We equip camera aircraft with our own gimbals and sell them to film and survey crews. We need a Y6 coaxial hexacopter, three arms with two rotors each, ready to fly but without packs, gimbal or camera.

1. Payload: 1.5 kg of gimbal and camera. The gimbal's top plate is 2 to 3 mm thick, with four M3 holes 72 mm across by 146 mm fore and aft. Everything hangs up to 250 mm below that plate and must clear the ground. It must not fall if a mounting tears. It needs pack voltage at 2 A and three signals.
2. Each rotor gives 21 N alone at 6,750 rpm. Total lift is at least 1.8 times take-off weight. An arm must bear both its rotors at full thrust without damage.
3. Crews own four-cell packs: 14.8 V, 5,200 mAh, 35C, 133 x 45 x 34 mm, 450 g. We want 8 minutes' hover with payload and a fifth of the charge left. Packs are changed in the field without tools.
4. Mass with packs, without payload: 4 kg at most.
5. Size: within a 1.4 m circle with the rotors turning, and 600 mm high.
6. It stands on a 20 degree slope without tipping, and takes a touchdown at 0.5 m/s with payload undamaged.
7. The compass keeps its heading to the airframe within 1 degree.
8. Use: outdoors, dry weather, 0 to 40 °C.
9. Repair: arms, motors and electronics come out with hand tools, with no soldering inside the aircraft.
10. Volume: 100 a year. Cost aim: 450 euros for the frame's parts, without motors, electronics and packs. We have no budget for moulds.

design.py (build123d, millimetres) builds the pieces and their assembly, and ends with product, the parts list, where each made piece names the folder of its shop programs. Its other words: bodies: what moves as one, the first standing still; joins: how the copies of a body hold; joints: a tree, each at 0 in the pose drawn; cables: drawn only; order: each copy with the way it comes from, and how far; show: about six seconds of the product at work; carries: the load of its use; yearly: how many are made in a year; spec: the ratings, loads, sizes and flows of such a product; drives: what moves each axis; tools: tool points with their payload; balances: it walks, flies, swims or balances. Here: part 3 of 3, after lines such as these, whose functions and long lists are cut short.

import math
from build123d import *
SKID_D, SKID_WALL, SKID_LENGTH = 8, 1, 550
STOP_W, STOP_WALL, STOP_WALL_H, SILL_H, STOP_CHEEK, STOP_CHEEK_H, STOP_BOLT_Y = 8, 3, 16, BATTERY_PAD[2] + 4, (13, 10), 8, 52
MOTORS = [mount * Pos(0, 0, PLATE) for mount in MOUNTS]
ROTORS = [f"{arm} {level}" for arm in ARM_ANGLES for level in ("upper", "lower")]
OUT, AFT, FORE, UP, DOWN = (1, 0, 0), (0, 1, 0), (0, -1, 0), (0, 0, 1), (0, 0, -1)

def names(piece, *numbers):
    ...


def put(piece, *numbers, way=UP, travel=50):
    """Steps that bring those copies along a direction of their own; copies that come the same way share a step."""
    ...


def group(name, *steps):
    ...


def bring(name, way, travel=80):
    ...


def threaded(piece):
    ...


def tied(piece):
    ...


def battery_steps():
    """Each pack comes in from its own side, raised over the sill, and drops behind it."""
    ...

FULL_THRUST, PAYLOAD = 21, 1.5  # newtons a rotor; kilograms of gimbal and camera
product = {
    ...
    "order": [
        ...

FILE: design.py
        *group("tray", put("Tray"), put("Gimbal mount"), put("Mount screw"), put("Gimbal screw"), put("Battery pad"),
               put("Battery stop"), put("Stop bolt"), put("Stop nut")),
        *bring("tray", DOWN), *put("Tray screw"), {"put": names("Gimbal socket"), "path": [(0, 0, STOP_CHEEK_H + 4), (80, 0, 0)]}, *threaded("Gimbal tie"),
        *put("Skid", travel=SKID_LENGTH), *put("Front buffer", travel=100), *put("Rear buffer", travel=100), *put("Front cap"), *put("Rear cap"),
        *group("mast clamp", put("Mast strap"), put("Mast pad"), put("Mast post"), put("Strap screw")), *bring("mast clamp", DOWN),
        *group("shimmed foot", put("Mast foot"), put("Mast shim", way=DOWN)), *bring("shimmed foot", UP, 50), *put("Mast bolt"), *put("Mast"), *put("Mast head", way=DOWN), *put("Antenna"), *tied("Cable tie"),
        # The propellers go on while the aircraft has no battery
        *put("Upper propeller"), *put("Lower propeller", way=DOWN), *put("Prop washer"), *put("Prop nut"),
        # It is shipped without its packs. The pilot puts them in at the flying site, closes the straps, and plugs in last of all
        *battery_steps(), *threaded("Battery strap"), *put("Battery plug", way=OUT, travel=20),
    ],
    "show": [{"move": {rotor: turns[k % 2] * 360 for k, rotor in enumerate(ROTORS)}, "seconds": 1.5, "steady": True} for turns in ((1, 1), (4, 4), (8, 6), (10, 10))],
    "spec": {
        "grams": 3500,
        "volts": 14.8,
        "loads": [{"on": f"Motor plate-{k + 1}", "newtons": FULL_THRUST, "way": UP, "at": MOTORS[k].position} for k in range(2)],
    },
}
